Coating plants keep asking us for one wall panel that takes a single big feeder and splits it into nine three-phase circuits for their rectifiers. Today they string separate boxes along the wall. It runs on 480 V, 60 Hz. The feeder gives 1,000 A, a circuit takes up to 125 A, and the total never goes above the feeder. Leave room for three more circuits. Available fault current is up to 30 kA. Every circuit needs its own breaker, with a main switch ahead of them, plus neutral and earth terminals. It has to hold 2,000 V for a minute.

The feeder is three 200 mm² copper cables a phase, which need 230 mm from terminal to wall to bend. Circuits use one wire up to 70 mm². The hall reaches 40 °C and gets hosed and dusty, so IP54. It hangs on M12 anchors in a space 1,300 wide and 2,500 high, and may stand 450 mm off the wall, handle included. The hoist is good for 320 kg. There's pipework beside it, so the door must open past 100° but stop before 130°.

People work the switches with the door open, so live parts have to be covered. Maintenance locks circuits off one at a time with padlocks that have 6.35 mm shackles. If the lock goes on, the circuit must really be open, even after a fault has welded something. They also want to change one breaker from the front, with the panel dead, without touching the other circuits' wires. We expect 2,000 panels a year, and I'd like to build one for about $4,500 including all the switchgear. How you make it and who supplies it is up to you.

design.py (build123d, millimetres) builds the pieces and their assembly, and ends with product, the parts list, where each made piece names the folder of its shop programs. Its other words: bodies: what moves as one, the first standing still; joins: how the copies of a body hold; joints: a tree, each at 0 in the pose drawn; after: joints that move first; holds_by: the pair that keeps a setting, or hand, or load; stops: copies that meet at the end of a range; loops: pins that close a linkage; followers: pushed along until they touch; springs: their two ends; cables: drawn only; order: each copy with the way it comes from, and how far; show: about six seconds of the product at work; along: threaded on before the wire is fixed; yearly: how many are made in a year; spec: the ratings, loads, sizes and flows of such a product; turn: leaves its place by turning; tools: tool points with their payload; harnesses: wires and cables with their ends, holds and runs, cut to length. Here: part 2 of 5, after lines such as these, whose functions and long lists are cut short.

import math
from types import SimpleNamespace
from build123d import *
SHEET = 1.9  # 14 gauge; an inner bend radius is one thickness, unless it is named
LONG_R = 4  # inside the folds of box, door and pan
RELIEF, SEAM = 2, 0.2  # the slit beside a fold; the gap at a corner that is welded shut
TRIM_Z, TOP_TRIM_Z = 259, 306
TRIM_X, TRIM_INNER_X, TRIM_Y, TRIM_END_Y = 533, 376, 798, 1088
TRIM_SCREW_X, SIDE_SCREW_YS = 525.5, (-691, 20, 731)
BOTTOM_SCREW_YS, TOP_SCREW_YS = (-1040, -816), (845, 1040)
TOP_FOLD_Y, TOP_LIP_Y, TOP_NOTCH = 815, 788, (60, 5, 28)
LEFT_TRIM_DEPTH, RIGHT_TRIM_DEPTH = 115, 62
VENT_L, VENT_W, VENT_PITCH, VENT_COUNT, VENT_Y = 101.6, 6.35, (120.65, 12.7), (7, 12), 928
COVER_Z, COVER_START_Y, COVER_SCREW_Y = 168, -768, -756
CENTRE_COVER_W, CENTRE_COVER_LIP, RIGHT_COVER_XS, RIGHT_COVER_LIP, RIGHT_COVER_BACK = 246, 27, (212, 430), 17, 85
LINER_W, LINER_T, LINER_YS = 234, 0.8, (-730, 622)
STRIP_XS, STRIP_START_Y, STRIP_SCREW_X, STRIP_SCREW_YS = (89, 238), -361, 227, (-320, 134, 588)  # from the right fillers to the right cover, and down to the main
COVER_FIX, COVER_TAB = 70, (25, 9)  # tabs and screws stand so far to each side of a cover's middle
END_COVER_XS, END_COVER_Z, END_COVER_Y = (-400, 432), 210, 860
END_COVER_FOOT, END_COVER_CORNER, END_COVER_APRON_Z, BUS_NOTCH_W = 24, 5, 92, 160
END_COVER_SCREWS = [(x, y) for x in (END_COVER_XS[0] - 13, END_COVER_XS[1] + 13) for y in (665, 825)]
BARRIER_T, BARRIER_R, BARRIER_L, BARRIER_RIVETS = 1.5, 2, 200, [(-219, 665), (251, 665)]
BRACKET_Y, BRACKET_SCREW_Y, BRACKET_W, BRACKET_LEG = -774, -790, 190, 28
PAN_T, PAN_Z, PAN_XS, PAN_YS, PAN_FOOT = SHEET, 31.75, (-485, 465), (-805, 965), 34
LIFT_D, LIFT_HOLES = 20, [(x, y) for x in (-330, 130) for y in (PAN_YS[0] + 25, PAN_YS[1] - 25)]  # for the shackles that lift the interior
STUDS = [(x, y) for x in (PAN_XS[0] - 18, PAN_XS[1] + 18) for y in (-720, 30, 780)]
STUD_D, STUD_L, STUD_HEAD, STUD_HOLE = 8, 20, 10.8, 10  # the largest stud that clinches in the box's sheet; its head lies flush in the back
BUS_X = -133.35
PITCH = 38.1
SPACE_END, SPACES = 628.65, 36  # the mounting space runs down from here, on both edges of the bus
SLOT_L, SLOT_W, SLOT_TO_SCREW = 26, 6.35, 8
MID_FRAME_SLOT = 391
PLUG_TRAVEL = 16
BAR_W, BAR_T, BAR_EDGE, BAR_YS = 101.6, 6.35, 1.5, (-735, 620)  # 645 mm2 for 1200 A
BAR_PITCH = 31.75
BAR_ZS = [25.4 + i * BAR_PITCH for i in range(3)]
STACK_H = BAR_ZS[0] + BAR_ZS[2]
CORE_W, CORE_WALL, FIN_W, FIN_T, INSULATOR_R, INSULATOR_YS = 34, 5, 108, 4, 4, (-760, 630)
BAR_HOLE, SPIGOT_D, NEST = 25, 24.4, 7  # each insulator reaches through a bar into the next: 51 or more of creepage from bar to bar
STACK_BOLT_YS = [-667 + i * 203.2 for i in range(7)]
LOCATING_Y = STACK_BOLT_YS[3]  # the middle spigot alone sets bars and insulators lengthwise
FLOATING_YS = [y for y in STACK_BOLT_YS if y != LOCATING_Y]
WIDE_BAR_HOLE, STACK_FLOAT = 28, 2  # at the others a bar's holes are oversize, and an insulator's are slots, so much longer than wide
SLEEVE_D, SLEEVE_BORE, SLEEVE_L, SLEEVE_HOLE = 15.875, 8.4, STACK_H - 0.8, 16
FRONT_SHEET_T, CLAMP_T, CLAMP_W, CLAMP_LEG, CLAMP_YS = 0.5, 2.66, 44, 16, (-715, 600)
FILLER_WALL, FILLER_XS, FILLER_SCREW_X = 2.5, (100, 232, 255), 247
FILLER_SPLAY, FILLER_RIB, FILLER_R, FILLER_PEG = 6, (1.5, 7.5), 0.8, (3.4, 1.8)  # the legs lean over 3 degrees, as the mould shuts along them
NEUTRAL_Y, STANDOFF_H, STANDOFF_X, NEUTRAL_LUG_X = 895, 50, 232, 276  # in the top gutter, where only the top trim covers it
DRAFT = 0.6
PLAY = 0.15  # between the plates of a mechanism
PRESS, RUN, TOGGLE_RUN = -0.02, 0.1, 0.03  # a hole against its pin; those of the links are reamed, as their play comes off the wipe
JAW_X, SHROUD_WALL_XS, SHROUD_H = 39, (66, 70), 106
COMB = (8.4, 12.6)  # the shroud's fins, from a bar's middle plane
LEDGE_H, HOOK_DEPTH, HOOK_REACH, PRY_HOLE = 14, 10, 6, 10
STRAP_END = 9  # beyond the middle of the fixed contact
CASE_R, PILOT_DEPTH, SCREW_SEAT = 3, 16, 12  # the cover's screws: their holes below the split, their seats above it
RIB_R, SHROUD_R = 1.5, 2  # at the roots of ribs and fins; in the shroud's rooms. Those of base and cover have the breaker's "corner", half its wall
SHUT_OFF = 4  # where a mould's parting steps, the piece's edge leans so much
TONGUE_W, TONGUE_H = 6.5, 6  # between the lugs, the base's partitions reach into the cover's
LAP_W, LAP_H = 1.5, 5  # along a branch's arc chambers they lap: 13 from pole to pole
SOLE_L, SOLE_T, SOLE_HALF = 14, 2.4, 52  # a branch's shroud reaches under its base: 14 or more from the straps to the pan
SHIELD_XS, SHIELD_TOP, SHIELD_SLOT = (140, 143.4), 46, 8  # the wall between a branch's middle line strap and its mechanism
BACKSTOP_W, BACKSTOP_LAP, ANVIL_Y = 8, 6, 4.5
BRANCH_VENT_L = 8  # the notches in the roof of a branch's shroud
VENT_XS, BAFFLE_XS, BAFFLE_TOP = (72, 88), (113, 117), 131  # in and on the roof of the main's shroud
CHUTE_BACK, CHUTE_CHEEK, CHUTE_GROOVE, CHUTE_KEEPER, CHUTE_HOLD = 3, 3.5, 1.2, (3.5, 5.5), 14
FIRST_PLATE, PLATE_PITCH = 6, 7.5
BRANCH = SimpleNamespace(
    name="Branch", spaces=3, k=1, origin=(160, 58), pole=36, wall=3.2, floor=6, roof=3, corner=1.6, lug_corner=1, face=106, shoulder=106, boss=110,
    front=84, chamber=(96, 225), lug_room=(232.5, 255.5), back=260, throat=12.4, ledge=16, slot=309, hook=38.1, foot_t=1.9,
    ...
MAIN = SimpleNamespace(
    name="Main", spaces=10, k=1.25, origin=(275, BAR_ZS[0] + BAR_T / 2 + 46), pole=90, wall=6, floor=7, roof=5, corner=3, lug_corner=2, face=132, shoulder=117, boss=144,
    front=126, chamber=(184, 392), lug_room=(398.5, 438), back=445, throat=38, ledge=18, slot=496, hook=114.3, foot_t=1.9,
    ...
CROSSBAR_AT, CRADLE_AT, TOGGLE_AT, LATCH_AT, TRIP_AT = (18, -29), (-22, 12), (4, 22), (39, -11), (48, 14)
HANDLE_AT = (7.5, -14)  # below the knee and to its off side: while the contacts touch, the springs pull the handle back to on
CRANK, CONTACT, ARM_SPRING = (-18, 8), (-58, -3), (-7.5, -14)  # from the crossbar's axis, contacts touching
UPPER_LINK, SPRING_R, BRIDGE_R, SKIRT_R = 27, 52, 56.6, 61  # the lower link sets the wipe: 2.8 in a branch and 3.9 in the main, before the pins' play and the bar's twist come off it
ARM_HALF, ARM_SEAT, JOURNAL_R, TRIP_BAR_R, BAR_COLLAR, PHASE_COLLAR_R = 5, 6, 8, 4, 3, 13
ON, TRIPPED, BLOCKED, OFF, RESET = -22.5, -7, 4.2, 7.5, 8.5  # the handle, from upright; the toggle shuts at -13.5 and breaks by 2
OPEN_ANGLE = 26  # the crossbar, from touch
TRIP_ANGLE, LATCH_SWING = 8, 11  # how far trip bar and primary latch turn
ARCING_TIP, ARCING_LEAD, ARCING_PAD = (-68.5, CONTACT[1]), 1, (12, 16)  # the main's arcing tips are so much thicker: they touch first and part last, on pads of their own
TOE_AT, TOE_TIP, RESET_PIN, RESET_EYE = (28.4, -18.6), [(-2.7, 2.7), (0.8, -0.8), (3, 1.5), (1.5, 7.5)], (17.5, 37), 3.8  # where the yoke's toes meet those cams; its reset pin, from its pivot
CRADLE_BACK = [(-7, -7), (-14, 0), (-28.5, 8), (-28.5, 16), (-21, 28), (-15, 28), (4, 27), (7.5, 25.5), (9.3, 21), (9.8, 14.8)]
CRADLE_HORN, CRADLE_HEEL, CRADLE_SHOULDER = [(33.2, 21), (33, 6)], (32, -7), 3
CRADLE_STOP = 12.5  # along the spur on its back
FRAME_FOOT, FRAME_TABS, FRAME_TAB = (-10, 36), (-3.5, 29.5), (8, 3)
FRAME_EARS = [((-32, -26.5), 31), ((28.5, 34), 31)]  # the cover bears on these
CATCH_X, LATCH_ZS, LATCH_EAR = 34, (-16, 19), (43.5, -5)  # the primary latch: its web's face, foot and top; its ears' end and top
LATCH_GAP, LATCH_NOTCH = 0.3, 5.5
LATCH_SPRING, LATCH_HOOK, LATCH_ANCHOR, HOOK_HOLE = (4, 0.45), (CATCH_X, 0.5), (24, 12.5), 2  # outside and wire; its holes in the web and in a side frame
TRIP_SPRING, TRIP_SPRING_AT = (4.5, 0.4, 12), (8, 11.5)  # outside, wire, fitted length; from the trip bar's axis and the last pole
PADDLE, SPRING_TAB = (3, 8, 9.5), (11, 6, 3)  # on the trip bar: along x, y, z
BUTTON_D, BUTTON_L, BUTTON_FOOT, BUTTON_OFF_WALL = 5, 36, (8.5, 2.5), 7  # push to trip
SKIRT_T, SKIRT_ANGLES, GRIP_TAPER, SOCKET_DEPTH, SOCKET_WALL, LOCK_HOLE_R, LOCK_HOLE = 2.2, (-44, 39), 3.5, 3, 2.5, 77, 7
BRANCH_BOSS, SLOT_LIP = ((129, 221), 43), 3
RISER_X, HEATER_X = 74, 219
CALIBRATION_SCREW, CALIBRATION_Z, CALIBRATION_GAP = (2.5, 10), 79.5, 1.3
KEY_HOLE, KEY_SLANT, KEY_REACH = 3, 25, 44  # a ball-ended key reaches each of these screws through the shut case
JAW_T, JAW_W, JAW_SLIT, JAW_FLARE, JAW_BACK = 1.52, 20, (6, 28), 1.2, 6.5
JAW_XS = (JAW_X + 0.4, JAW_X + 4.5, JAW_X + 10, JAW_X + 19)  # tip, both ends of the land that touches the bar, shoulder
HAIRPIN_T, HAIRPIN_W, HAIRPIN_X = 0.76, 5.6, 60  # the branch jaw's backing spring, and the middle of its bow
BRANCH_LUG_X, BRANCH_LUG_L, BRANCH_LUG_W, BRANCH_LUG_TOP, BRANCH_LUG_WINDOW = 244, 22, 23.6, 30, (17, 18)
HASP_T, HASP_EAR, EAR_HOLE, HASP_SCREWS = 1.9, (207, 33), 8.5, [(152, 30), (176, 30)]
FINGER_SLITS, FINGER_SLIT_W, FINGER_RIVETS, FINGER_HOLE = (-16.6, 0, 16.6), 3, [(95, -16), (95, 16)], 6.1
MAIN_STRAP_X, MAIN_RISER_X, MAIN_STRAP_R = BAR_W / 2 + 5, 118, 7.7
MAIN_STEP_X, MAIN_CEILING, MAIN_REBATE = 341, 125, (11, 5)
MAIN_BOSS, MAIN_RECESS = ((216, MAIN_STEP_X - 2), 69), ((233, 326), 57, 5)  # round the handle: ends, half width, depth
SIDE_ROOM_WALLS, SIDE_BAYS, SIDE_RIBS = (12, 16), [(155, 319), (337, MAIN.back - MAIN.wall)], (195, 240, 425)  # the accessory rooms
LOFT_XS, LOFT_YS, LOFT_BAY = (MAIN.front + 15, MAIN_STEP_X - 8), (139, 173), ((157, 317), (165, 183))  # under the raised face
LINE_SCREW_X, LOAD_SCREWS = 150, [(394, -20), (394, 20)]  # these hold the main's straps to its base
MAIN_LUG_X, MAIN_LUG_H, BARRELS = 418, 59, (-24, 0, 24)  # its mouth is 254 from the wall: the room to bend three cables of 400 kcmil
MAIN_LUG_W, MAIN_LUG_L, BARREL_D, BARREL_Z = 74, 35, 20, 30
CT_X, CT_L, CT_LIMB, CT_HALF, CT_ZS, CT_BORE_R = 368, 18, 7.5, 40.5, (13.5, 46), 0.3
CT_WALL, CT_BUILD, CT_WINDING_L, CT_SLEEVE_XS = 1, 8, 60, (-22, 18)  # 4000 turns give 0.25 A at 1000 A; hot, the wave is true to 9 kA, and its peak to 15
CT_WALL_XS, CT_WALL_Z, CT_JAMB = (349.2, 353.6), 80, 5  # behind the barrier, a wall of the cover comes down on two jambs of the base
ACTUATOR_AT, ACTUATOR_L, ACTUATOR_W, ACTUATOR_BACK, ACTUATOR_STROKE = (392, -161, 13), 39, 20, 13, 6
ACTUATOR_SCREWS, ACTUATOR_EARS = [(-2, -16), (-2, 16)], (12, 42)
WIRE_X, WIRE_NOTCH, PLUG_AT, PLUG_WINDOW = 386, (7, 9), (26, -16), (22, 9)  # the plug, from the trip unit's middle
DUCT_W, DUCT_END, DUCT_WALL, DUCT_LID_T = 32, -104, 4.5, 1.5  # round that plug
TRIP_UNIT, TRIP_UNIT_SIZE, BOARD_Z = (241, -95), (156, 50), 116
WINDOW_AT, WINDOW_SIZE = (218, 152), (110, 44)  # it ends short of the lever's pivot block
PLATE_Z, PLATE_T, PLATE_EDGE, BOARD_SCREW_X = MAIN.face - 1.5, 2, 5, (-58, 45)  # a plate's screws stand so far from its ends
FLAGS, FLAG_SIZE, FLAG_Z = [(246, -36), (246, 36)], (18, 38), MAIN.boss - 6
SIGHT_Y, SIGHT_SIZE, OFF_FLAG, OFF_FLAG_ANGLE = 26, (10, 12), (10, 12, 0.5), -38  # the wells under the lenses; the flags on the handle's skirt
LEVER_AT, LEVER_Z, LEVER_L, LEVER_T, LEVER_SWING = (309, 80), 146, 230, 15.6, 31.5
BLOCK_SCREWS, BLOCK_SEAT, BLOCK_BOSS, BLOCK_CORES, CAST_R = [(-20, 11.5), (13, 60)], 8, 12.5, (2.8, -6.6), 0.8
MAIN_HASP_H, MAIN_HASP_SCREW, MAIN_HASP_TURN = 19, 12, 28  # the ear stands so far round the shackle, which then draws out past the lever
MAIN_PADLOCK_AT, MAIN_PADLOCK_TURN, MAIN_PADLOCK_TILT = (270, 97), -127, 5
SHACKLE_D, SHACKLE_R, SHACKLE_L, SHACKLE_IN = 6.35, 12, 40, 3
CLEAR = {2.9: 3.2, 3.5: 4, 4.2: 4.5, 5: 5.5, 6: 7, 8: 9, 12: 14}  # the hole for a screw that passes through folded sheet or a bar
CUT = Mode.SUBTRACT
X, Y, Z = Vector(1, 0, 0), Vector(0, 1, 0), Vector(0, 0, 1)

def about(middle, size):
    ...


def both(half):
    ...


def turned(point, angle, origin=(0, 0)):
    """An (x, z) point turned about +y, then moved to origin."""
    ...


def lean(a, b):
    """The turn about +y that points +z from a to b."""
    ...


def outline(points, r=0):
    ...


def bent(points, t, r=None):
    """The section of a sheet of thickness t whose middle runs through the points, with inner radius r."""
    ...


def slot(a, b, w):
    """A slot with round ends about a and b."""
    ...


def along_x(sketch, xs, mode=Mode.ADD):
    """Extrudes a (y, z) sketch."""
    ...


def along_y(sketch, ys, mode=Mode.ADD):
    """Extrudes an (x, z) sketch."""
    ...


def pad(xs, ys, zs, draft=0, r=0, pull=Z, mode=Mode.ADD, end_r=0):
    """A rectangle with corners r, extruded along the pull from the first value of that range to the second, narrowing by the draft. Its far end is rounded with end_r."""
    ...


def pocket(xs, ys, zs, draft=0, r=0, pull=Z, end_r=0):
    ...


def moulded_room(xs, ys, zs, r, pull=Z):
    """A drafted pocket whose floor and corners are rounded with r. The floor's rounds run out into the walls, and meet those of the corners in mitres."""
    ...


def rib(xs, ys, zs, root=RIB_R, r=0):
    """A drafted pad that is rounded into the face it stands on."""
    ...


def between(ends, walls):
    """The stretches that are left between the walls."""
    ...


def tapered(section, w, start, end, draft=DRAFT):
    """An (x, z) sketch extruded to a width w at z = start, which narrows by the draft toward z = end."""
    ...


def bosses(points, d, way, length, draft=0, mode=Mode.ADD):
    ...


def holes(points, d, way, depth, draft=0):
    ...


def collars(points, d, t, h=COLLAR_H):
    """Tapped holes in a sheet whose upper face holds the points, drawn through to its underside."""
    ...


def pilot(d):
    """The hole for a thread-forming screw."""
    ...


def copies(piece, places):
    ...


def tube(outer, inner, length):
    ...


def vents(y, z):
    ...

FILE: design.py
def make_top_trim():
    """It stands proud, and its lip laps over the side trims."""
    z, y, lip = -SHEET / 2, TOP_FOLD_Y + SHEET / 2, TRIM_Z - TOP_TRIM_Z + SHEET / 2
    with BuildPart() as part:
        along_x(bent([(TRIM_END_Y, z), (y, z), (y, lip), (TOP_LIP_Y, lip)], SHEET), both(TRIM_X))
        for s in (-1, 1):
            pocket((s * (TRIM_X - TOP_NOTCH[0]), s * TRIM_X), (TOP_FOLD_Y, TOP_FOLD_Y + TOP_NOTCH[1]), (-TOP_NOTCH[2], 0))
        extrude(vents(VENT_Y, 0), -SHEET, mode=CUT)
        holes([(x, y, 0) for x in both(TRIM_SCREW_X) for y in TOP_SCREW_YS], CLEAR[6], -Z, SHEET)
    return part.part


def side_trim(side, depth):
    x, z = side * (TRIM_INNER_X + SHEET / 2), -SHEET / 2
    with BuildPart() as part:
        along_y(bent([(side * TRIM_X, z), (x, z), (x, -depth)], SHEET), both(TRIM_Y))
        pocket(about(x, 4), (SPACE_END - 2, TRIM_Y), (-depth, END_COVER_Z + 2 - TRIM_Z))
        holes([(side * TRIM_SCREW_X, y, 0) for y in SIDE_SCREW_YS], CLEAR[6], -Z, SHEET)
    return part.part


def make_left_trim():
    return side_trim(-1, LEFT_TRIM_DEPTH)


def make_right_trim():
    return side_trim(1, RIGHT_TRIM_DEPTH)


def dead_front_cover(section):
    """Two tabs go into the end cover, two screws into a pan bracket."""
    with BuildPart() as part:
        along_y(bent(section, SHEET), (COVER_START_Y, SPACE_END - 0.5))
        for x in both(COVER_FIX):
            pad(about(x, COVER_TAB[0]), (SPACE_END - 1, SPACE_END + COVER_TAB[1]), (-SHEET, 0))
        holes([(x, COVER_SCREW_Y, 0) for x in both(COVER_FIX)], CLEAR[5], -Z, SHEET)
    return part.part


def make_centre_cover():
    x, z = (CENTRE_COVER_W - SHEET) / 2, -SHEET / 2
    return dead_front_cover([(-x, -CENTRE_COVER_LIP), (-x, z), (x, z), (x, -CENTRE_COVER_LIP)])


def make_cover_liner():
    """It lies under the centre cover, and keeps the breakers' arc gas off the earthed steel."""
    return stack_layer(mirrored([(LINER_W / 2, 0), (LINER_W / 2, LINER_T)]), LINER_YS, CLEAR[12])


def make_right_cover():
    x, z = (RIGHT_COVER_XS[1] - RIGHT_COVER_XS[0] - SHEET) / 2, -SHEET / 2
    with BuildPart() as part:
        add(dead_front_cover([(-x, -RIGHT_COVER_LIP), (-x, z), (x, z), (x, RIGHT_COVER_BACK)]))
        collars([(STRIP_SCREW_X - COVER_XS[1], y, 0) for y in STRIP_SCREW_YS], 5, SHEET)
    return part.part


def make_strip_plate():
    """It lies on the right cover, and its lip comes down to the fillers: no hand gets between them."""
    (left, right), t = STRIP_XS, SHEET / 2
    with BuildPart() as part:
        along_y(bent([(left + t, -CENTRE_COVER_LIP), (left + t, t), (right, t)], SHEET), (STRIP_START_Y, SPACE_END - 0.5))
        holes([(STRIP_SCREW_X, y, 0) for y in STRIP_SCREW_YS], CLEAR[5], Z, SHEET)
    return part.part


COVER_XS = (BUS_X, sum(RIGHT_COVER_XS) / 2)
COVER_FIX_XS = [x + dx for x in COVER_XS for dx in both(COVER_FIX)]


def tab_slots():
    with BuildSketch() as sketch:
        with Locations(*[(x, COVER_Z - PAN_Z - SHEET / 2) for x in COVER_FIX_XS]):
            Rectangle(COVER_TAB[0] + 1, 3)
    return sketch.sketch


def make_end_cover():
    """It bridges the top end of the bus. Its front is y = 0, its feet stand on z = 0."""
    (left, right), t, foot, corner = END_COVER_XS, SHEET / 2, END_COVER_FOOT, END_COVER_CORNER
    top = END_COVER_Z - PAN_Z - t
    with BuildPart() as part:
        along_y(bent([(left - foot, t), (left + t, t), (left + t, top), (right - t, top), (right - t, t), (right + foot, t)], SHEET), (corner, END_COVER_Y - SPACE_END))
        along_x(bent([(corner, top), (t, top), (t, END_COVER_APRON_Z)], SHEET), (left + corner, right - corner))
        pocket(about(BUS_X, BUS_NOTCH_W), (0, SHEET), (0, STACK_H + 8))  # keeps the steel off the ends of the bars
        along_y(tab_slots(), (0, SHEET), CUT)
        holes([(x, y - SPACE_END, 0) for x, y in END_COVER_SCREWS], CLEAR[5], Z, SHEET)
        holes([(x, y - SPACE_END, top + t) for x, y in BARRIER_RIVETS], 5 + RUN, -Z, SHEET)
    return part.part


def make_end_barrier():
    y, top = SHEET + BARRIER_T / 2, END_COVER_Z - PAN_Z - SHEET
    with BuildPart() as part:
        along_x(bent([(y, 0), (y, top - BARRIER_T / 2), (BARRIER_L, top - BARRIER_T / 2)], BARRIER_T, BARRIER_R), (END_COVER_XS[0] + 6, END_COVER_XS[1] - 6))
        along_y(tab_slots(), (0, 5), CUT)
        holes([(x, y - SPACE_END, top) for x, y in BARRIER_RIVETS], 5 + RUN, -Z, BARRIER_T)
    return part.part


def make_pan_bracket():
    t, top = SHEET / 2, COVER_Z - PAN_Z - SHEET
    with BuildPart() as part:
        along_x(bent([(-BRACKET_LEG, t), (0, t), (0, top - t), (BRACKET_LEG, top - t)], SHEET), about(0, BRACKET_W))
        holes([(x, BRACKET_SCREW_Y - BRACKET_Y, 0) for x in both(COVER_FIX)], CLEAR[5], Z, SHEET)
        collars([(x, COVER_SCREW_Y - BRACKET_Y, top) for x in both(COVER_FIX)], 5, SHEET)
    return part.part


def filler_line():
    """The middle of a filler's wall: inner leg, face, outer leg, toe."""
    (inner, outer, toe), t = FILLER_XS, FILLER_WALL / 2
    return [(inner + t - FILLER_SPLAY, -t), (inner + t, BRANCH.face - t), (outer - t, BRANCH.face - t), (outer - t + FILLER_SPLAY, t), (toe + t, t)]


def filler(spaces):
    """It stands on the pan beside the bus, and closes spaces that have no breaker. Its legs are splayed."""
    (inner, outer, toe), t, (rib_t, rib_h), top = FILLER_XS, FILLER_WALL, FILLER_RIB, BRANCH.face
    ys = [(i - (spaces - 1) / 2) * PITCH for i in range(spaces)]
    with BuildPart() as part:
        pad((inner - 10, toe), about(0, spaces * PITCH - 1), (top, 0), DRAFT)
        along_y(bent(filler_line(), t, t / 2), both(spaces * PITCH), Mode.INTERSECT)
        for y in ys:
            pad((inner + t / 2, outer - t / 2), about(y, rib_t), (top - t / 2, top - t - rib_h), DRAFT)
            fillet(part.edges(Select.NEW), FILLER_R)
            if y:  # pegs in the pan's spare screw holes
                bosses([(FILLER_SCREW_X, y, 0)], FILLER_PEG[0], -Z, FILLER_PEG[1], 5)
        holes([(FILLER_SCREW_X, 0, 0)], CLEAR[5], Z, t)
    return part.part


def make_wide_filler():
    return filler(3)


def make_narrow_filler():
    return filler(1)


# ---------------------------------------------------------------- pan and bus stack
def make_pan():
    """Its face is z = 0. Hook slots and their screw holes repeat at the mounting pitch left of the bus and at half of it on the right, those of the main at its own end only."""
    (left, right), t, margin = PAN_XS, PAN_T / 2, 2 * LONG_R
    foot = SHEET + t - PAN_Z
    rows = [SPACE_END - i * PITCH / 2 for i in range(1, 2 * SPACES)]
    hooks = [(-1, BRANCH.slot, rows[::2]), (1, BRANCH.slot, rows), (1, MAIN.slot, rows[1 - 2 * MAIN.spaces:])]
    slots = [(BUS_X + s * (x + SLOT_L / 2), y) for s, x, ys in (*hooks, (1, MID_FRAME_SLOT, rows)) for y in ys]
    pilots = [(BUS_X + s * (x - SLOT_TO_SCREW), y) for s, x, ys in hooks for y in ys] + [(BUS_X + x, y) for x in both(FILLER_SCREW_X) for y in rows[::2]]
    pilots += [(x, BRACKET_SCREW_Y) for x in COVER_FIX_XS] + END_COVER_SCREWS
    bolts = [(BUS_X + x, NEUTRAL_Y) for x in both(STANDOFF_X)] + [(BUS_X, y) for y in STACK_BOLT_YS]
    punches = [(RectangleRounded(SLOT_L, SLOT_W, 1.5), slots), (Circle(pilot(4.8) / 2), pilots), (Circle(CLEAR[8] / 2), bolts), (Circle(LIFT_D / 2), LIFT_HOLES)]
    edge = outline([(left + margin, PAN_YS[0]), (right - margin, PAN_YS[0]), (right - margin, PAN_YS[1]), (left + margin, PAN_YS[1])]).wire()
    with BuildPart() as part:
        for x, s in ((left, -1), (right, 1)):
            along_y(bent([(x + PAN_FOOT * s, foot), (x - t * s, foot), (x - t * s, -t), (x - margin * s, -t)], PAN_T, LONG_R), PAN_YS)
        holes([(x, y, -PAN_Z) for x, y in STUDS], STUD_HOLE, Z, SHEET + PAN_T)
        extrude(Face(edge, [Pos(point) * punch.wire() for punch, points in punches for point in points]), PAN_T, dir=-Z, clean=False)
    return part.part


def stack_layer(section, ys, hole):
    """A length of one section, with a hole at each stack bolt."""
    with BuildPart() as part:
        along_y(section, ys)
        holes([(0, y, -BAR_PITCH) for y in STACK_BOLT_YS], hole, Z, 2 * BAR_PITCH)
    return part.part


def mirrored(points, r=0):
    """The outline whose right half is given."""
    return outline([*points, *[(-x, z) for x, z in reversed(points)]], r)


def make_bus_bar():
    with BuildSketch() as section:
        RectangleRounded(BAR_W, BAR_T, BAR_EDGE)
    with BuildPart() as part:
        add(stack_layer(section.sketch, BAR_YS, BAR_HOLE))
        holes([(0, y, BAR_T / 2) for y in FLOATING_YS], WIDE_BAR_HOLE, -Z, BAR_T)
    return part.part


def stack_holes(d, zs):
    """A round hole at the middle bolt and slots at the others, d wide at the first height and narrowing by the draft."""
    way, depth = Z * math.copysign(1, zs[1] - zs[0]), abs(zs[1] - zs[0])
    holes([(0, LOCATING_Y, zs[0])], d, way, depth, DRAFT)
    with BuildPart() as pin:
        with BuildSketch():
            SlotCenterToCenter(STACK_FLOAT, d)
        extrude(amount=depth, taper=DRAFT)
    add(copies(pin.part, [Plane((0, y, zs[0]), Y, way) for y in FLOATING_YS]), mode=CUT)


def insulator(below, above):
    """A web about z = 0 that stands out past the bars, and a ribbed core that reaches down and up to them. At each bolt a spigot passes through the bar above, and a socket takes the one from below."""
    (start, end), t = INSULATOR_YS, FIN_T / 2
    cells = between((start + 2 * CORE_WALL, end - 2 * CORE_WALL), [about(y, CORE_W + STACK_FLOAT) for y in STACK_BOLT_YS])
    top, bottom = above + BAR_T + NEST if above else t, -below or -t
    with BuildPart() as part:
        pad(about(0, FIN_W), INSULATOR_YS, (t, -t), DRAFT, INSULATOR_R)
        for zs in [(s * t, s * h) for s, h in ((-1, below), (1, above)) if h]:
            rib(about(0, CORE_W), (start + CORE_WALL, end - CORE_WALL), zs, FIN_T / 2, INSULATOR_R)
            for ys in cells:
                moulded_room(about(0, CORE_W - 2 * CORE_WALL), ys, zs[::-1], FIN_T / 2)
        if above:
            bosses([(0, y, above) for y in STACK_BOLT_YS], SPIGOT_D, Z, top - above, DRAFT)
        if below:
            stack_holes(BAR_HOLE, (bottom, bottom + NEST + 0.5))
        stack_holes(SLEEVE_HOLE + 2 * (top - bottom) * math.tan(math.radians(DRAFT)), (bottom, top))
    return part.part


def make_outer_insulator():
    """It lies on the pan."""
    return insulator(0, BAR_ZS[0] - (BAR_T + FIN_T) / 2)


def make_front_insulator():
    return insulator(BAR_ZS[0] - (BAR_T + FIN_T) / 2, 0)


def make_phase_insulator():
    h = (BAR_PITCH - BAR_T) / 2
    return insulator(h, h)


def make_front_sheet():
    return stack_layer(mirrored([(FIN_W / 2, 0), (FIN_W / 2, FRONT_SHEET_T)]), INSULATOR_YS, CLEAR[8])


def stack_clamp(legs):
    x, z = CLAMP_W / 2, CLAMP_T / 2
    return stack_layer(bent([(-x, legs), (-x, z), (x, z), (x, legs)], CLAMP_T), CLAMP_YS, CLEAR[8])


def make_front_clamp():
    return stack_clamp(CLAMP_LEG)


def make_rear_clamp():
    """Its legs stand on the back of the box."""
    return stack_clamp(PAN_Z - PAN_T - SHEET)


def make_bolt_sleeve():
    return tube(SLEEVE_D, SLEEVE_BORE, SLEEVE_L)


# ---------------------------------------------------------------- breakers: what follows from their sizes (b is BRANCH or MAIN)
def sized(b, *points):
    return [(b.k * x, b.k * z) for x, z in points]


def spot(b, point):
    """A point of the mechanism, in the breaker."""
    return turned(*sized(b, point), 0, b.origin)


def on_crossbar(b, point):
    """A point of the open crossbar, in the breaker."""
    return turned(*sized(b, point), OPEN_ANGLE, spot(b, CROSSBAR_AT))


def on_cradle(b, point, angle):
    """A point in the breaker, turned with the cradle."""
    x, z = spot(b, CRADLE_AT)
    return turned((point[0] - x, point[1] - z), angle, (x, z))


def knee(b):
    """Where the links of the collapsed toggle meet."""
    top, crank = spot(b, TOGGLE_AT), on_crossbar(b, CRANK)
    span = math.dist(top, crank) / b.k
    spread = math.degrees(math.acos((UPPER_LINK**2 + span**2 - b.lower_link**2) / (2 * UPPER_LINK * span)))
    return turned((0, b.k * UPPER_LINK), lean(top, crank) - spread, top)


def spring_pin(b, angle):
    return turned((0, b.k * SPRING_R), angle, b.pivot)


def tail_shoulder(b):
    """The corner of the cradle's tail, on which the primary latch rests."""
    return spot(b, (CATCH_X, CRADLE_SHOULDER))


def reset_pin(b, angle):
    return turned(*sized(b, RESET_PIN), angle, b.pivot)


def stop_pin(b):
    """It stops the cradle on a trip."""
    root, tip = (spot(b, point) for point in CRADLE_BACK[3:5])
    return on_cradle(b, turned((-b.pin / 2, b.k * CRADLE_STOP), lean(root, tip), root), -b.lift)


def grip_half(b, r):
    """Half the handle's thickness, so far from its pivot."""
    return b.grip_t / 2 - (r - b.k * SKIRT_R) * math.tan(math.radians(GRIP_TAPER))


def slot_end(b, angle, side):
    """Where the handle's flank meets the top of the cover's slot."""
    x, z = turned((side * grip_half(b, 0), 0), angle, b.pivot)
    return x + (b.slot_z - z) * math.tan(math.radians(angle - side * GRIP_TAPER))


def from_origin(b, *points):
    return [(x - b.origin[0], z - b.origin[1]) for x, z in points]


for b in (BRANCH, MAIN):
    b.half = b.spaces * PITCH / 2 - 0.4
    b.poles, b.partitions = (-b.pole, 0, b.pole), both(b.pole / 2)
    b.bearings = b.partitions if b is BRANCH else (-1.5 * b.pole, *b.partitions)  # the main's two bars run on into its accessory room
    b.cross = (b.chamber[1] + b.lug_room[0]) / 2  # the wall between chamber and lug
    b.room = b.pole - b.wall  # the width of a pole's chamber
    b.split = spot(b, TRIP_AT)[1]  # base and cover meet on the trip bar's axis
    b.hold_xs = about(b.chamber[0] + CHUTE_HOLD, b.wall)  # the cover's rib that holds an arc chute down
    b.hold_z = b.split - (b.chute_end - b.hold_xs[1]) * math.tan(math.radians(SHUT_OFF)) + SEAM
    b.pivot = spot(b, HANDLE_AT)
    b.slot_z = b.boss - MAIN_RECESS[2] * (b is MAIN)
    b.slot_xs = (slot_end(b, ON, -1), slot_end(b, RESET, 1))
    b.bridge_half = b.eye + 0.5 if b is BRANCH else 12.5
    b.contact_x = spot(b, CROSSBAR_AT)[0] + b.k * CONTACT[0]
    b.contact_z = spot(b, CROSSBAR_AT)[1] + b.k * CONTACT[1] - 2 * b.tip  # the top of the line strap
    b.strap_z = b.floor if b is BRANCH else b.load_z  # the underside of the straps in the chamber
    b.upper_y = b.cradle_t / 2 + PLAY + b.sheet / 2
    b.lower_y = b.upper_y + PLAY + b.sheet
    b.lever_half = b.frame_y - 2 * PLAY
    b.chute_half, b.shroud_half = b.room / 2 - 1.2, 1.5 * b.pole + 2
    b.skirt_half = b.lever_half - 2 * b.k
    b.hook_y = b.lever_half - 2.5 * b.latch_t - HOOK_HOLE
    b.shroud_parting = b.front if b is BRANCH else BAFFLE_XS[1]
    b.plate_zs = [b.contact_z + FIRST_PLATE + PLATE_PITCH * i for i in range(b.plates)]
    b.screw_z = b.split + SCREW_SEAT
    b.tongue_xs = (b.chamber[1] + 2, b.back - 2.5)
    b.trip_x, b.tab_z = spot(b, TRIP_AT)[0], b.split + SPRING_TAB[2] / 2
    b.trip_spring = (b.trip_x + b.k * TRIP_SPRING_AT[0], b.pole + TRIP_SPRING_AT[1], b.tab_z)
    b.latch_l = b.k * (TRIP_AT[0] - CATCH_X) - b.latch_t - LATCH_GAP
    b.button_side = b.button_wall[1]  # the button stands on this side of the wall that lies so many poles from the middle
    b.button = (b.trip_x - b.k * SPRING_TAB[0], b.button_wall[0] * b.pole + b.button_side * (b.wall / 2 + BUTTON_OFF_WALL), b.tab_z)
    b.button_stroke = round((b.k * SPRING_TAB[0] - BUTTON_FOOT[0] / 2) * math.tan(math.radians(TRIP_ANGLE)) - 0.05, 1)
ARCING_X = spot(MAIN, CROSSBAR_AT)[0] + MAIN.k * ARCING_TIP[0]
CALIBRATION_X = BRANCH.trip_x + PADDLE[0] / 2 + CALIBRATION_GAP + CALIBRATION_SCREW[1]
KEY_WAY = X.rotate(Axis.Y, -KEY_SLANT)
MAIN_PADLOCK = Pos(*MAIN_PADLOCK_AT, MAIN.face) * Rot(0, 0, MAIN_PADLOCK_TURN)
MAIN_HASP = MAIN_PADLOCK * Pos(0, -SHACKLE_R) * Rot(0, 0, MAIN_HASP_TURN) * Pos(0, SHACKLE_R)
MAIN_HASP_HOLE = (MAIN_HASP * Pos(MAIN_HASP_SCREW, 0, 0)).position


# ---------------------------------------------------------------- breakers: case
def lap_runs(b):
    """The stretches of a partition between the seats of crossbar and trip bar."""
    ends = [b.chamber[0] + 0.5, *about(spot(b, CROSSBAR_AT)[0], 2 * JOURNAL_R + 2), *about(b.trip_x, 2 * TRIP_BAR_R + 1), b.chamber[1] - 0.5]
    return list(zip(ends[::2], ends[1::2]))


def cable_wall(b):
    """The (y, z) outline of the end wall round the three cable windows."""
    y = b.pole + b.cable_w / 2 + 2
    return mirrored([(y, LEDGE_H), (y + (b.split - LEDGE_H) * math.tan(math.radians(SHUT_OFF)), b.split)])

def breaker_base(b):
    bar_x, bar_z = spot(b, CROSSBAR_AT)
    seat = b.k * JOURNAL_R + 0.1
    down, cross, first, span = (b.split, b.floor), b.cross, b.bearings[0] - b.wall, b.bearings[-1] - b.bearings[0] + 2 * b.wall
    with BuildPart() as part:
        pad((b.back - 3, b.back + 1), both(b.half), (LEDGE_H, b.split), DRAFT)  # over the ledge the wall leans the other way
        along_x(cable_wall(b), about(b.back, b.ledge), Mode.INTERSECT)
        pad((b.front, b.back), both(b.half), (b.split, 0), DRAFT, CASE_R)
        pad((b.back - 3, b.back + b.ledge), both(b.hook - 3), (LEDGE_H, 0), DRAFT)
        for y in b.poles:
            moulded_room(b.chamber, about(y, b.room), down, b.corner)
            moulded_room((b.front - 5, b.chamber[0] + 10), about(y, 2 * b.throat), down, b.corner)
            moulded_room(b.lug_room, about(y, 2 * b.throat), down, b.lug_corner)
            pocket(about(cross, 14), about(y, b.strap[0] + 0.3 + 0.021 * (b.split - b.load_z)), (b.split, b.load_z), DRAFT)
            pocket((b.lug_room[1] - 3, b.back + 3), about(y, b.cable_w), (b.split, b.load_z + b.strap[1]), DRAFT)
            if b is BRANCH:  # carries the lug
                pad(about(b.lug_room[1] - 12, b.wall + 1), about(y, 2 * b.throat + 2), (b.floor, b.lug_z), DRAFT)
            for s in (-1, 1):  # these keep the arc chute in place, and its plates in their grooves
                pad((b.chute_end + RUN, b.chute_end + CHUTE_KEEPER[0]), (y + s * (b.room / 2 - CHUTE_KEEPER[1]), y + s * b.pole / 2), (b.floor, b.plate_zs[-1] + 4), DRAFT)
            if b is MAIN:  # ribs under the straps, and on both sides of the current transformer
                for x, w in ((LINE_SCREW_X, 10), (*b.pegs, 8), (b.contact_x, 8), (LOAD_SCREWS[0][0], 10)):
                    rib(about(x, w), about(y, b.strap[0]), (b.floor, b.strap_z))
                holes([(x, y + dy, b.strap_z) for x, dy in ((LINE_SCREW_X, 0), *LOAD_SCREWS)], pilot(4.8), -Z, 14)
                for dy in BARRELS[::2]:
                    pad((b.lug_room[0] - 1, b.lug_room[1] + 1), about(y + dy, b.wall), (b.floor, b.lug_z), DRAFT)
                for s in (-1, 1):
                    pad(CT_WALL_XS, (y + s * (b.room / 2 - CT_JAMB), y + s * b.pole / 2), (b.floor, CT_WALL_Z - SEAM), DRAFT)
                pad(about(CT_X, CT_L + 4), about(y, 6), (b.floor, CT_ZS[0]), DRAFT)
                for x in about(CT_X, CT_L + 5.4):
                    pad(about(x, 5), about(y, b.strap[0]), (b.floor, b.strap_z - CT_WALL - RUN), DRAFT)
        bosses([(x, y, b.strap_z) for y in b.poles for x in b.pegs], b.peg - 0.1, Z, b.strap[1] - 0.3)
        if b is BRANCH:
            bosses([(cross, y, b.load_z) for y in b.poles], b.peg - 0.1, Z, b.strap[1] - 0.3)
            pad(SHIELD_XS, about(0, b.pole), (b.floor, SHIELD_TOP), DRAFT)
            pocket(about(sum(SHIELD_XS) / 2, 2 * b.wall), about(0, SHIELD_SLOT), (SHIELD_TOP, b.contact_z), DRAFT)
            for s in (-1, 1):
                for xs in lap_runs(b):
                    pad(xs, (s * ((b.pole + b.wall) / 2 - LAP_W), s * (b.pole + b.wall) / 2), (b.split, b.split + LAP_H), DRAFT)
        for y in b.bearings:  # bearings of the crossbar and the trip bar
            pad(about(bar_x, 2 * seat), about(y, b.wall + 3), (bar_z, b.split), -DRAFT, mode=CUT)
        holes([(bar_x, first, bar_z)], 2 * seat, Y, span)
        holes([(spot(b, TRIP_AT)[0], first, b.split)], 2 * b.k * TRIP_BAR_R + 0.3, Y, span)
        for y in both(b.frame_y + b.sheet / 2):  # blind slots for the tabs of the side frames
            for x in FRAME_TABS:
                pocket(about(b.origin[0] + b.k * x, FRAME_TAB[0] + 2 * RUN), about(y, b.sheet + 2 * RUN), (b.floor + b.corner, b.floor - FRAME_TAB[1]))
        for y in b.partitions:
            pad(b.tongue_xs, about(y, TONGUE_W * b.k), (b.split, b.split + TONGUE_H), DRAFT)
        x, y, z = b.button
        pad(about(x, b.wall + 1), (b.button_wall[0] * b.pole + b.button_side * (b.wall / 2 - 1), y - b.button_side), (b.floor, b.split), DRAFT)  # stops the trip button
        pad(about(x, b.wall - 1), (y - b.button_side * 2, y - b.button_side * BUTTON_FOOT[0] / 2), (b.split, z - b.button_stroke), DRAFT)
        if b is MAIN:
            side_rooms(b, down, SIDE_RIBS)
            x, y, z = Vector(ACTUATOR_AT) - Z * SHEET
            pad(about(x, ACTUATOR_W), about(y, ACTUATOR_EARS[1] + 6), (b.floor, z), DRAFT)
            holes([(x + dx, y + dy, z) for dx, dy in ACTUATOR_SCREWS], pilot(2.9), -Z, 8.5)
            for y in b.bearings:  # the transformers' leads cross here
                pocket(about(WIRE_X, WIRE_NOTCH[0]), about(y, 2 * b.wall), (b.split, b.split - WIRE_NOTCH[1]), 3)
        holes([(x, y, b.split) for x, y in b.screws], pilot(b.screw[0]), -Z, PILOT_DEPTH)
        holes([(x, y, b.split) for x, y in b.screws], b.screw[0] + 0.3, Z, TONGUE_H)
        pad((b.front, b.front + 3), both(b.half - 4), (0, b.floor))  # the shroud bears here
        if b is BRANCH:
            pocket((b.front - 1, b.front + SOLE_L + SEAM), both(SOLE_HALF + SEAM), (0, SOLE_T + RUN), DRAFT)
        holes([(b.front, y, b.shroud_screw_z) for y in b.partitions], pilot(b.shroud_screw[0]), X, SHROUD_WALL_XS[0] + b.shroud_screw[1] + 2 - b.front)
        holes([(b.back + b.ledge / 2, y, LEDGE_H) for y in b.foot_screws], pilot(4.2), -Z, 12.5)
    return part.part


def side_rooms(b, zs, ribs=()):
    """The main's accessory rooms, outside its three poles. The ribs brace the outer poles' walls against the arc's gas."""
    (front, side), inner, depth = SIDE_ROOM_WALLS, 1.5 * b.pole + b.wall / 2, zs[1] - zs[0]
    with BuildPart() as core:
        pad((b.front + front, b.back - b.wall), (inner, b.half - side), zs, DRAFT)
        for xs in SIDE_BAYS:
            pad(xs, (inner, b.half - b.wall), zs, DRAFT)
        for x in ribs:
            pocket(about(x, b.wall), (0, b.half), (b.floor, b.split - SCREW_SEAT), DRAFT)
        fillet(core.edges().filter_by_position(Axis.Z, *about(zs[1], 1.2 * abs(depth))), b.corner)
        mirror(about=Plane.XZ)
    add(core.part, mode=CUT)


def cover_inside(b, ceiling):
    """The rooms, grooves, handle slot and screw holes that both covers have."""
    bar_x, bar_z = spot(b, CROSSBAR_AT)
    up, cross, first, span = (b.split, b.shoulder - b.roof), b.cross, b.bearings[0] - b.wall, b.bearings[-1] - b.bearings[0] + 2 * b.wall
    walls = [b.hold_xs] if b is BRANCH else [b.hold_xs, (CT_WALL_XS[0] - SEAM, CT_WALL_XS[1] + SEAM)]
    for y in b.poles:
        for xs in between(b.chamber, walls):
            moulded_room(xs, about(y, b.room), up, b.corner)
        pad(b.hold_xs, about(y, b.room - 0.6), (b.split, b.hold_z), DRAFT)  # holds the arc chute down
        moulded_room((b.front + b.wall, b.hold_xs[0] - 1), about(y, 2 * b.throat), (b.split, up[1] - 0.5), b.corner)
        moulded_room(b.lug_room, about(y, 2 * b.throat), up, b.lug_corner)
        pad(about(cross, 5.5), about(y, b.strap[0]), (b.split, b.load_z + b.strap[1] + 4.2 * (b is MAIN)), DRAFT)  # shuts the slot over the load strap
    for y in b.bearings:  # closes the slot over the crossbar
        pad(about(bar_x, 2 * b.k * JOURNAL_R + 0.6), about(y, b.wall), (b.split, bar_z + b.k * JOURNAL_R + 0.2), DRAFT)
    lip_xs, lip_half = (b.slot_xs[0] - SLOT_LIP, b.slot_xs[1] + SLOT_LIP), b.grip[0] / 2 + 0.5 + SLOT_LIP if b is BRANCH else b.skirt_half + 0.5
    pad(lip_xs, both(lip_half), (ceiling, b.pivot[1] + 0.75 * b.k * SKIRT_R), DRAFT)  # a lip round the slot comes down to the handle's skirt
    x, y, z = b.trip_spring
    bosses([(x, y, up[1])], 8, -Z, up[1] - z - TRIP_SPRING[2] + 3, DRAFT)
    holes([(x, y, z)], TRIP_SPRING[0] + 0.4, Z, TRIP_SPRING[2])
    holes([(spot(b, TRIP_AT)[0], first, b.split)], 2 * b.k * TRIP_BAR_R + 0.3, Y, span)
    for y in b.partitions:
        pocket((b.tongue_xs[0] - PLAY, b.tongue_xs[1] + PLAY), about(y, TONGUE_W * b.k + 2 * PLAY), (b.split, b.split + TONGUE_H + PLAY), DRAFT)
        for xs, z in FRAME_EARS:  # these hold the side frames down
            pad([b.origin[0] + b.k * x for x in xs], (math.copysign(b.frame_y - 0.7, y), y), (ceiling, b.origin[1] + b.k * z), DRAFT)
    x, y, z = Vector(b.button) + Z * BUTTON_FOOT[1]
    bosses([(x, y, ceiling)], BUTTON_FOOT[0] + 1, -Z, ceiling - z, DRAFT)
    holes([(x, y, z)], BUTTON_D + 2 * RUN, Z, BUTTON_L, DRAFT)
    add(handle_room(b), mode=CUT)
    pocket(b.slot_xs, about(0, b.grip[0] + 1), (b.slot_z, b.split), -DRAFT)  # the ends of this slot stop the handle
    holes([(x, y, b.split) for x, y in b.screws], b.screw[0] + 0.5, Z, b.face)
    holes([(x, y, b.screw_z) for x, y in b.screws], 2 * b.screw[0], Z, b.face - b.screw_z, -DRAFT)


def sector(r, angles, centre=(0, 0)):
    """A slice of a disc, between two angles from upright."""
    left, top, right = (turned((0, r), a, centre) for a in (angles[0], sum(angles) / 2, angles[1]))
    with BuildSketch() as sketch:
        with BuildLine():
            Polyline(left, centre, right)
            ThreePointArc(right, top, left)
        make_face()
    return sketch.sketch


def handle_room(b):
    """What the handle's skirt and yoke sweep."""
    yoke = both(math.degrees(math.atan2(b.bridge_half + 2, b.k * BRIDGE_R)))
    with BuildPart() as part:
        for half, (left, right) in ((b.skirt_half, SKIRT_ANGLES), (b.lever_half, yoke)):
            add(tapered(sector(b.k * SKIRT_R + 0.5, (ON + left - 1, RESET + right + 1), b.pivot), 2 * half + 2, b.split, b.boss))
    return part.part


def branch_cover_moulding():
    b = BRANCH
    with BuildPart() as part:
        pad((b.front, b.back), both(b.half), (b.split, b.face), DRAFT, CASE_R)
        pad(BRANCH_BOSS[0], both(BRANCH_BOSS[1]), (b.face, b.boss), 15, 4)
        cover_inside(b, b.face - b.roof)
        for y in b.poles:
            pocket((b.lug_room[1] - 3, b.back + 3), about(y, b.cable_w), (b.split, b.split + 2), 3)
        for s in (-1, 1):
            for low, high in lap_runs(b):
                pocket((low - PLAY, high + PLAY), (s * ((b.pole + b.wall) / 2 - LAP_W - RUN), s * (b.pole + b.wall + 1) / 2), (b.split, b.split + LAP_H + RUN), DRAFT)
        for y, z in zip(b.poles[1:], BAR_ZS[1:]):  # these back the two tall risers as the jaws are levered onto the bus
            for end in (max(z, b.split + BACKSTOP_LAP) + BACKSTOP_LAP, min(z, b.split) - BACKSTOP_LAP):
                pad((RISER_X + b.strap[1], b.front + 2 if end > b.split else b.front), about(y, BACKSTOP_W), (b.split, end), DRAFT)
        holes([(BRANCH_LUG_X, y, b.face) for y in b.poles], 9, -Z, b.roof)  # a key reaches the lug's screw, a finger doesn't
        bosses([(x, y, b.face - b.roof) for x, y in HASP_SCREWS], 7, -Z, 5, DRAFT)
        holes([(x, y, b.boss) for x, y in HASP_SCREWS], pilot(2.9), -Z, 9)
    return part.part


def make_branch_cover():
    """Its three key holes are drilled, and sealed once the trips are set."""
    with BuildPart() as part:
        add(branch_cover_moulding())
        holes([(CALIBRATION_X, y, CALIBRATION_Z) for y in BRANCH.poles], KEY_HOLE, KEY_WAY, KEY_REACH)
    return part.part


def make_main_cover():
    b = MAIN
    (x, y), (length, width) = TRIP_UNIT, TRIP_UNIT_SIZE
    plug_x, plug_y, _ = Vector(TRIP_UNIT) + PLUG_AT
    well, loft = BOARD_Z - 4, (b.split, MAIN_CEILING)
    with BuildPart() as part:
        pad((b.front, b.back), both(b.half), (b.split, b.shoulder), DRAFT, CASE_R)
        pad((b.front + 1, MAIN_STEP_X), both(b.half - 0.5), (b.shoulder, b.face - MAIN_REBATE[1]), DRAFT, CASE_R)
        pad((b.front + MAIN_REBATE[0], MAIN_STEP_X - 0.5), both(b.half - 1), (b.face - MAIN_REBATE[1], b.face), 5, CASE_R)
        pad(MAIN_BOSS[0], both(MAIN_BOSS[1]), (b.face, b.boss), 20, 8)
        pocket(MAIN_RECESS[0], both(MAIN_RECESS[1]), (b.boss, b.boss - MAIN_RECESS[2]), 10, 4)
        for pole in b.poles:
            moulded_room((b.hold_xs[1] + 1, LOFT_XS[1]), about(pole, b.room - 1), loft, b.corner)
            moulded_room((b.front + 30, b.hold_xs[0] - 0.5), about(pole, 2 * b.throat - 1), loft, b.corner)
            moulded_room((LOFT_XS[0], b.screws[0][0] - 1.5 * b.wall), about(pole, b.room), loft, b.corner)
        side_rooms(b, (b.split, b.shoulder - b.roof))
        for s in (-1, 1):
            for xs, ys in ((LOFT_XS, LOFT_YS), LOFT_BAY):
                moulded_room(xs, [s * edge for edge in ys], loft, b.corner)
        cover_inside(b, MAIN_CEILING)
        for pole in b.poles:  # closes the end wall over the cables
            pad((b.lug_room[1] + 0.5, b.back - 0.5), about(pole, b.cable_w - 0.6), (b.split, b.load_z + b.strap[1] + BARREL_Z + 14), DRAFT)
            pad((CT_WALL_XS[0] + RUN, CT_WALL_XS[1] - RUN), about(pole, b.room - 0.6), (b.split, CT_WALL_Z), DRAFT)  # walls the transformer off from the arcs
        holes([(MAIN_LUG_X, pole + dy, b.shoulder) for pole in b.poles for dy in BARRELS], 11, -Z, b.roof)
        pad(about(plug_x, DUCT_W), (b.bearings[0], DUCT_END + DUCT_WALL), (MAIN_CEILING, b.split + DUCT_LID_T), DRAFT)  # the harness's duct, from the accessory room to the plug
        rib(about(x, length + 2), about(y, width + 2), (MAIN_CEILING, well - 6), b.corner, 5)  # the trip unit lies in a well, shut off from the arcs
        moulded_room(about(x, length - 20), about(y, width - 6), (b.face, well), b.corner)
        bosses([(x + dx, y, well) for dx in BOARD_SCREW_X], 7, Z, BOARD_Z - well, DRAFT)
        holes([(x + dx, y, BOARD_Z) for dx in BOARD_SCREW_X], pilot(2.9), -Z, 8.5)
        for (x, y), (length, width) in ((TRIP_UNIT, TRIP_UNIT_SIZE), (WINDOW_AT, WINDOW_SIZE)):
            pocket(about(x, length + 1), about(y, width + 1), (b.face, PLATE_Z), r=2)
            holes([(x + dx, y, PLATE_Z) for dx in both(length / 2 - PLATE_EDGE)], pilot(2.9), -Z, 9)
        for x, y in FLAGS:
            pocket(about(x, FLAG_SIZE[0]), about(y, FLAG_SIZE[1]), (b.boss, FLAG_Z), r=3)
            pocket(about(x, SIGHT_SIZE[0]), about(math.copysign(SIGHT_Y, y), SIGHT_SIZE[1]), (FLAG_Z, b.shoulder), DRAFT, 2)
        bosses([(LEVER_AT[0] + x, LEVER_AT[1] + y, b.face - b.roof) for x, y in BLOCK_SCREWS], 10, -Z, 10, DRAFT)
        holes([(LEVER_AT[0] + x, LEVER_AT[1] + y, b.face) for x, y in BLOCK_SCREWS], pilot(4.2), -Z, 12)
        pocket(about(plug_x, PLUG_WINDOW[0]), about(plug_y, PLUG_WINDOW[1]), (well + 1, well - 7), 3, 1.5)
        pocket(about(plug_x, PLUG_WINDOW[0] + 1), (b.bearings[0] - b.wall, DUCT_END), (b.split, well - 6), 3)
        pocket(about(plug_x, PLUG_WINDOW[0] - 1), (b.bearings[0] - b.wall, TRIP_UNIT[1] - TRIP_UNIT_SIZE[1] / 2 - 2), (b.split, MAIN_CEILING), DRAFT)
        pocket(about(plug_x, DUCT_W + SEAM), (b.bearings[0] - b.wall, DUCT_END), (b.split, b.split + DUCT_LID_T))
        bosses([MAIN_HASP_HOLE - Z * b.roof], 7, -Z, 6, DRAFT)
        holes([MAIN_HASP_HOLE], pilot(2.9), -Z, 8.5)
    return part.part


def breaker_shroud(b):
    """Its fins reach between the bars and their insulators; each pole's strap rises in a room of its own."""
    near, far = SHROUD_WALL_XS
    half = b.shroud_half
    with BuildPart() as part:
        pad((b.shroud_parting, near), both(half), (0, SHROUD_H), DRAFT, pull=X)
        if b is BRANCH:
            pad((b.front, b.front + SOLE_L), both(SOLE_HALF), (0, SOLE_T), DRAFT, pull=X)
        else:  # a baffle keeps the gas from the edge of the dead front, and fins keep that of each pole apart
            pad((b.shroud_parting, b.front), both(half), (0, SHROUD_H), DRAFT, pull=X)
            pad(BAFFLE_XS[::-1], both(half - 1), (SHROUD_H - 2, BAFFLE_TOP), DRAFT, pull=X)
            for y in (*b.partitions, *both(half - 4)):
                pad((BAFFLE_XS[0], near + 1), about(y, 4), (SHROUD_H - 3, BAFFLE_TOP - 0.5), DRAFT, pull=X)
            bays = part.edges().filter_by_position(Axis.X, far, BAFFLE_XS[0] + 1).filter_by_position(Axis.Y, *both(half - 4))
            fillet(bays.filter_by_position(Axis.Z, SHROUD_H - 1, BAFFLE_TOP - 5), SHROUD_R)
        for y, z in zip(b.poles, BAR_ZS):
            moulded_room((b.front, far), about(y, b.pole - 8), (4, SHROUD_H - 4), SHROUD_R, X)
            if b is BRANCH:  # arc gas leaves here, 35 or more behind the edge of the dead front
                pocket((b.front, b.front - BRANCH_VENT_L), about(y, b.pole / 2), (SHROUD_H - 6, SHROUD_H + 2), SHUT_OFF, pull=X)
            else:
                pocket(VENT_XS, about(y, b.pole / 2), (SHROUD_H, SHROUD_H - 6), 3, 2)
            pad((near, JAW_X), both(half - 1.5), about(z, 2 * COMB[1]), 1.5, pull=X)
            pocket((JAW_X, near), both(half + 2), about(z, 2 * COMB[0] + 1.4), 1.5, pull=X)
            roots = part.edges().filter_by(Axis.Y).filter_by_position(Axis.X, *about(near, 2))
            fillet(roots.filter_by_position(Axis.Z, *about(z, 2 * COMB[1] + 1)), RIB_R)
            pocket((far + 1, near - 1), about(y, b.strap[0] + 5), about(z, 2 * COMB[0] - 0.8), DRAFT, pull=X)
        holes([(near, y, b.shroud_screw_z) for y in b.partitions], b.shroud_screw[0] + 0.4, X, b.front - near)
    return part.part


def breaker_foot(b):
    """Two hooks slide under the pan as a screwdriver in the opening levers the jaws onto the bus."""
    t, step, low, under = b.foot_t, b.back + b.ledge + 5, -HOOK_DEPTH, -PAN_T - 0.2
    half, neck, tip = b.hook - 2 * t - 0.5, (b.slot + 1.5, b.slot + SLOT_L - PLUG_TRAVEL - 1.5), b.slot - HOOK_REACH
    with BuildPart() as part:
        along_y(bent([(b.back + 1, LEDGE_H + t / 2), (step, LEDGE_H + t / 2), (step, t / 2), (b.slot + SLOT_L + 2, t / 2)], t), both(half))
        along_x(bent([(-b.hook, low), (-b.hook, t / 2), (b.hook, t / 2), (b.hook, low)], t), neck)
        for y in both(b.hook):
            along_y(outline([(neck[0], low), (neck[0], under), (tip + HOOK_REACH / 2, under), (tip, under - 1.3), (tip, low)]), about(y, t))
        pocket(about(b.slot + 1.5 * PRY_HOLE, PRY_HOLE), about(0, PRY_HOLE), (0, t), r=1)
        holes([(b.slot - SLOT_TO_SCREW, y, 0) for y in b.retainers], CLEAR[5], Z, t)
        holes([(b.back + b.ledge / 2, y, LEDGE_H) for y in b.foot_screws], CLEAR[4.2], Z, t)
    return part.part


# ---------------------------------------------------------------- breakers: path of the current
def make_branch_jaw():
    """Two fingers on each face of the bar, bent closer than it is thick."""
    t, z, (tip, front, back, shoulder) = JAW_T, (BAR_T + JAW_T) / 2, JAW_XS
    lip = [(tip, z + JAW_FLARE), (front, z), (back, z), (shoulder, JAW_BACK), (RISER_X - t / 2, JAW_BACK)]
    with BuildPart() as part:
        along_y(bent([*lip, *[(x, -z) for x, z in reversed(lip)]], t), about(0, JAW_W))
        pocket(about(JAW_X, 2 * JAW_SLIT[1]), about(0, JAW_SLIT[0]), both(JAW_BACK + t), r=1)
    return part.part


def make_branch_jaw_spring():
    """A hairpin in the jaw's slit. Its two heads lie in the hollows of the fingers and keep them pressed when the copper is hot."""
    t, r, head = HAIRPIN_T, BAR_T / 2 + JAW_T, (JAW_XS[1] + 0.5, JAW_XS[2] - 0.5)
    with BuildPart() as part:
        along_y(slot((0, 0), (HAIRPIN_X, 0), 2 * (r + t)), about(0, JAW_W))
        along_y(slot((0, 0), (HAIRPIN_X, 0), 2 * r), about(0, JAW_W), CUT)
        pocket((-JAW_W, head[0]), both(JAW_W), both(2 * r))
        for s in (-1, 1):
            pocket((head[1], RISER_X), (s * HAIRPIN_W / 2, s * JAW_W), both(2 * r), r=0.4)
    return part.part


def branch_line_strap(phase):
    """It doubles back under the contact, so that a fault current helps to throw the arm open, and drives the arc into the chute."""
    b = BRANCH
    w, t = b.strap
    riser, low, high, turn = RISER_X + t / 2, b.strap_z + t / 2, b.contact_z - t / 2, b.contact_x + 2 * STRAP_END
    with BuildPart() as part:
        along_y(bent([(riser, BAR_ZS[phase] + 8), (riser, low), (turn, low), (turn, high), (b.contact_x - STRAP_END, high)], t), about(0, w))
        holes([(x, 0, b.strap_z) for x in b.pegs], b.peg, Z, t)
    return part.part


def main_line_strap(phase):
    b = MAIN
    w, t = b.strap
    start, riser, end = MAIN_STRAP_X, MAIN_RISER_X, b.contact_x + STRAP_END
    with BuildPart() as part:
        if phase:
            along_y(bent([(start, BAR_ZS[phase]), (riser, BAR_ZS[phase]), (riser, BAR_ZS[0]), (end, BAR_ZS[0])], t, MAIN_STRAP_R), about(0, w))
        else:
            pad((start, end), about(0, w), about(BAR_ZS[0], t))
        holes([(x, 0, b.strap_z) for x in b.pegs], b.peg, Z, t)
        holes([(LINE_SCREW_X, 0, b.strap_z)], CLEAR[5], Z, t)
        holes([(x, y, BAR_ZS[phase] - t / 2) for x, y in FINGER_RIVETS], FINGER_HOLE, Z, t)
    return part.part
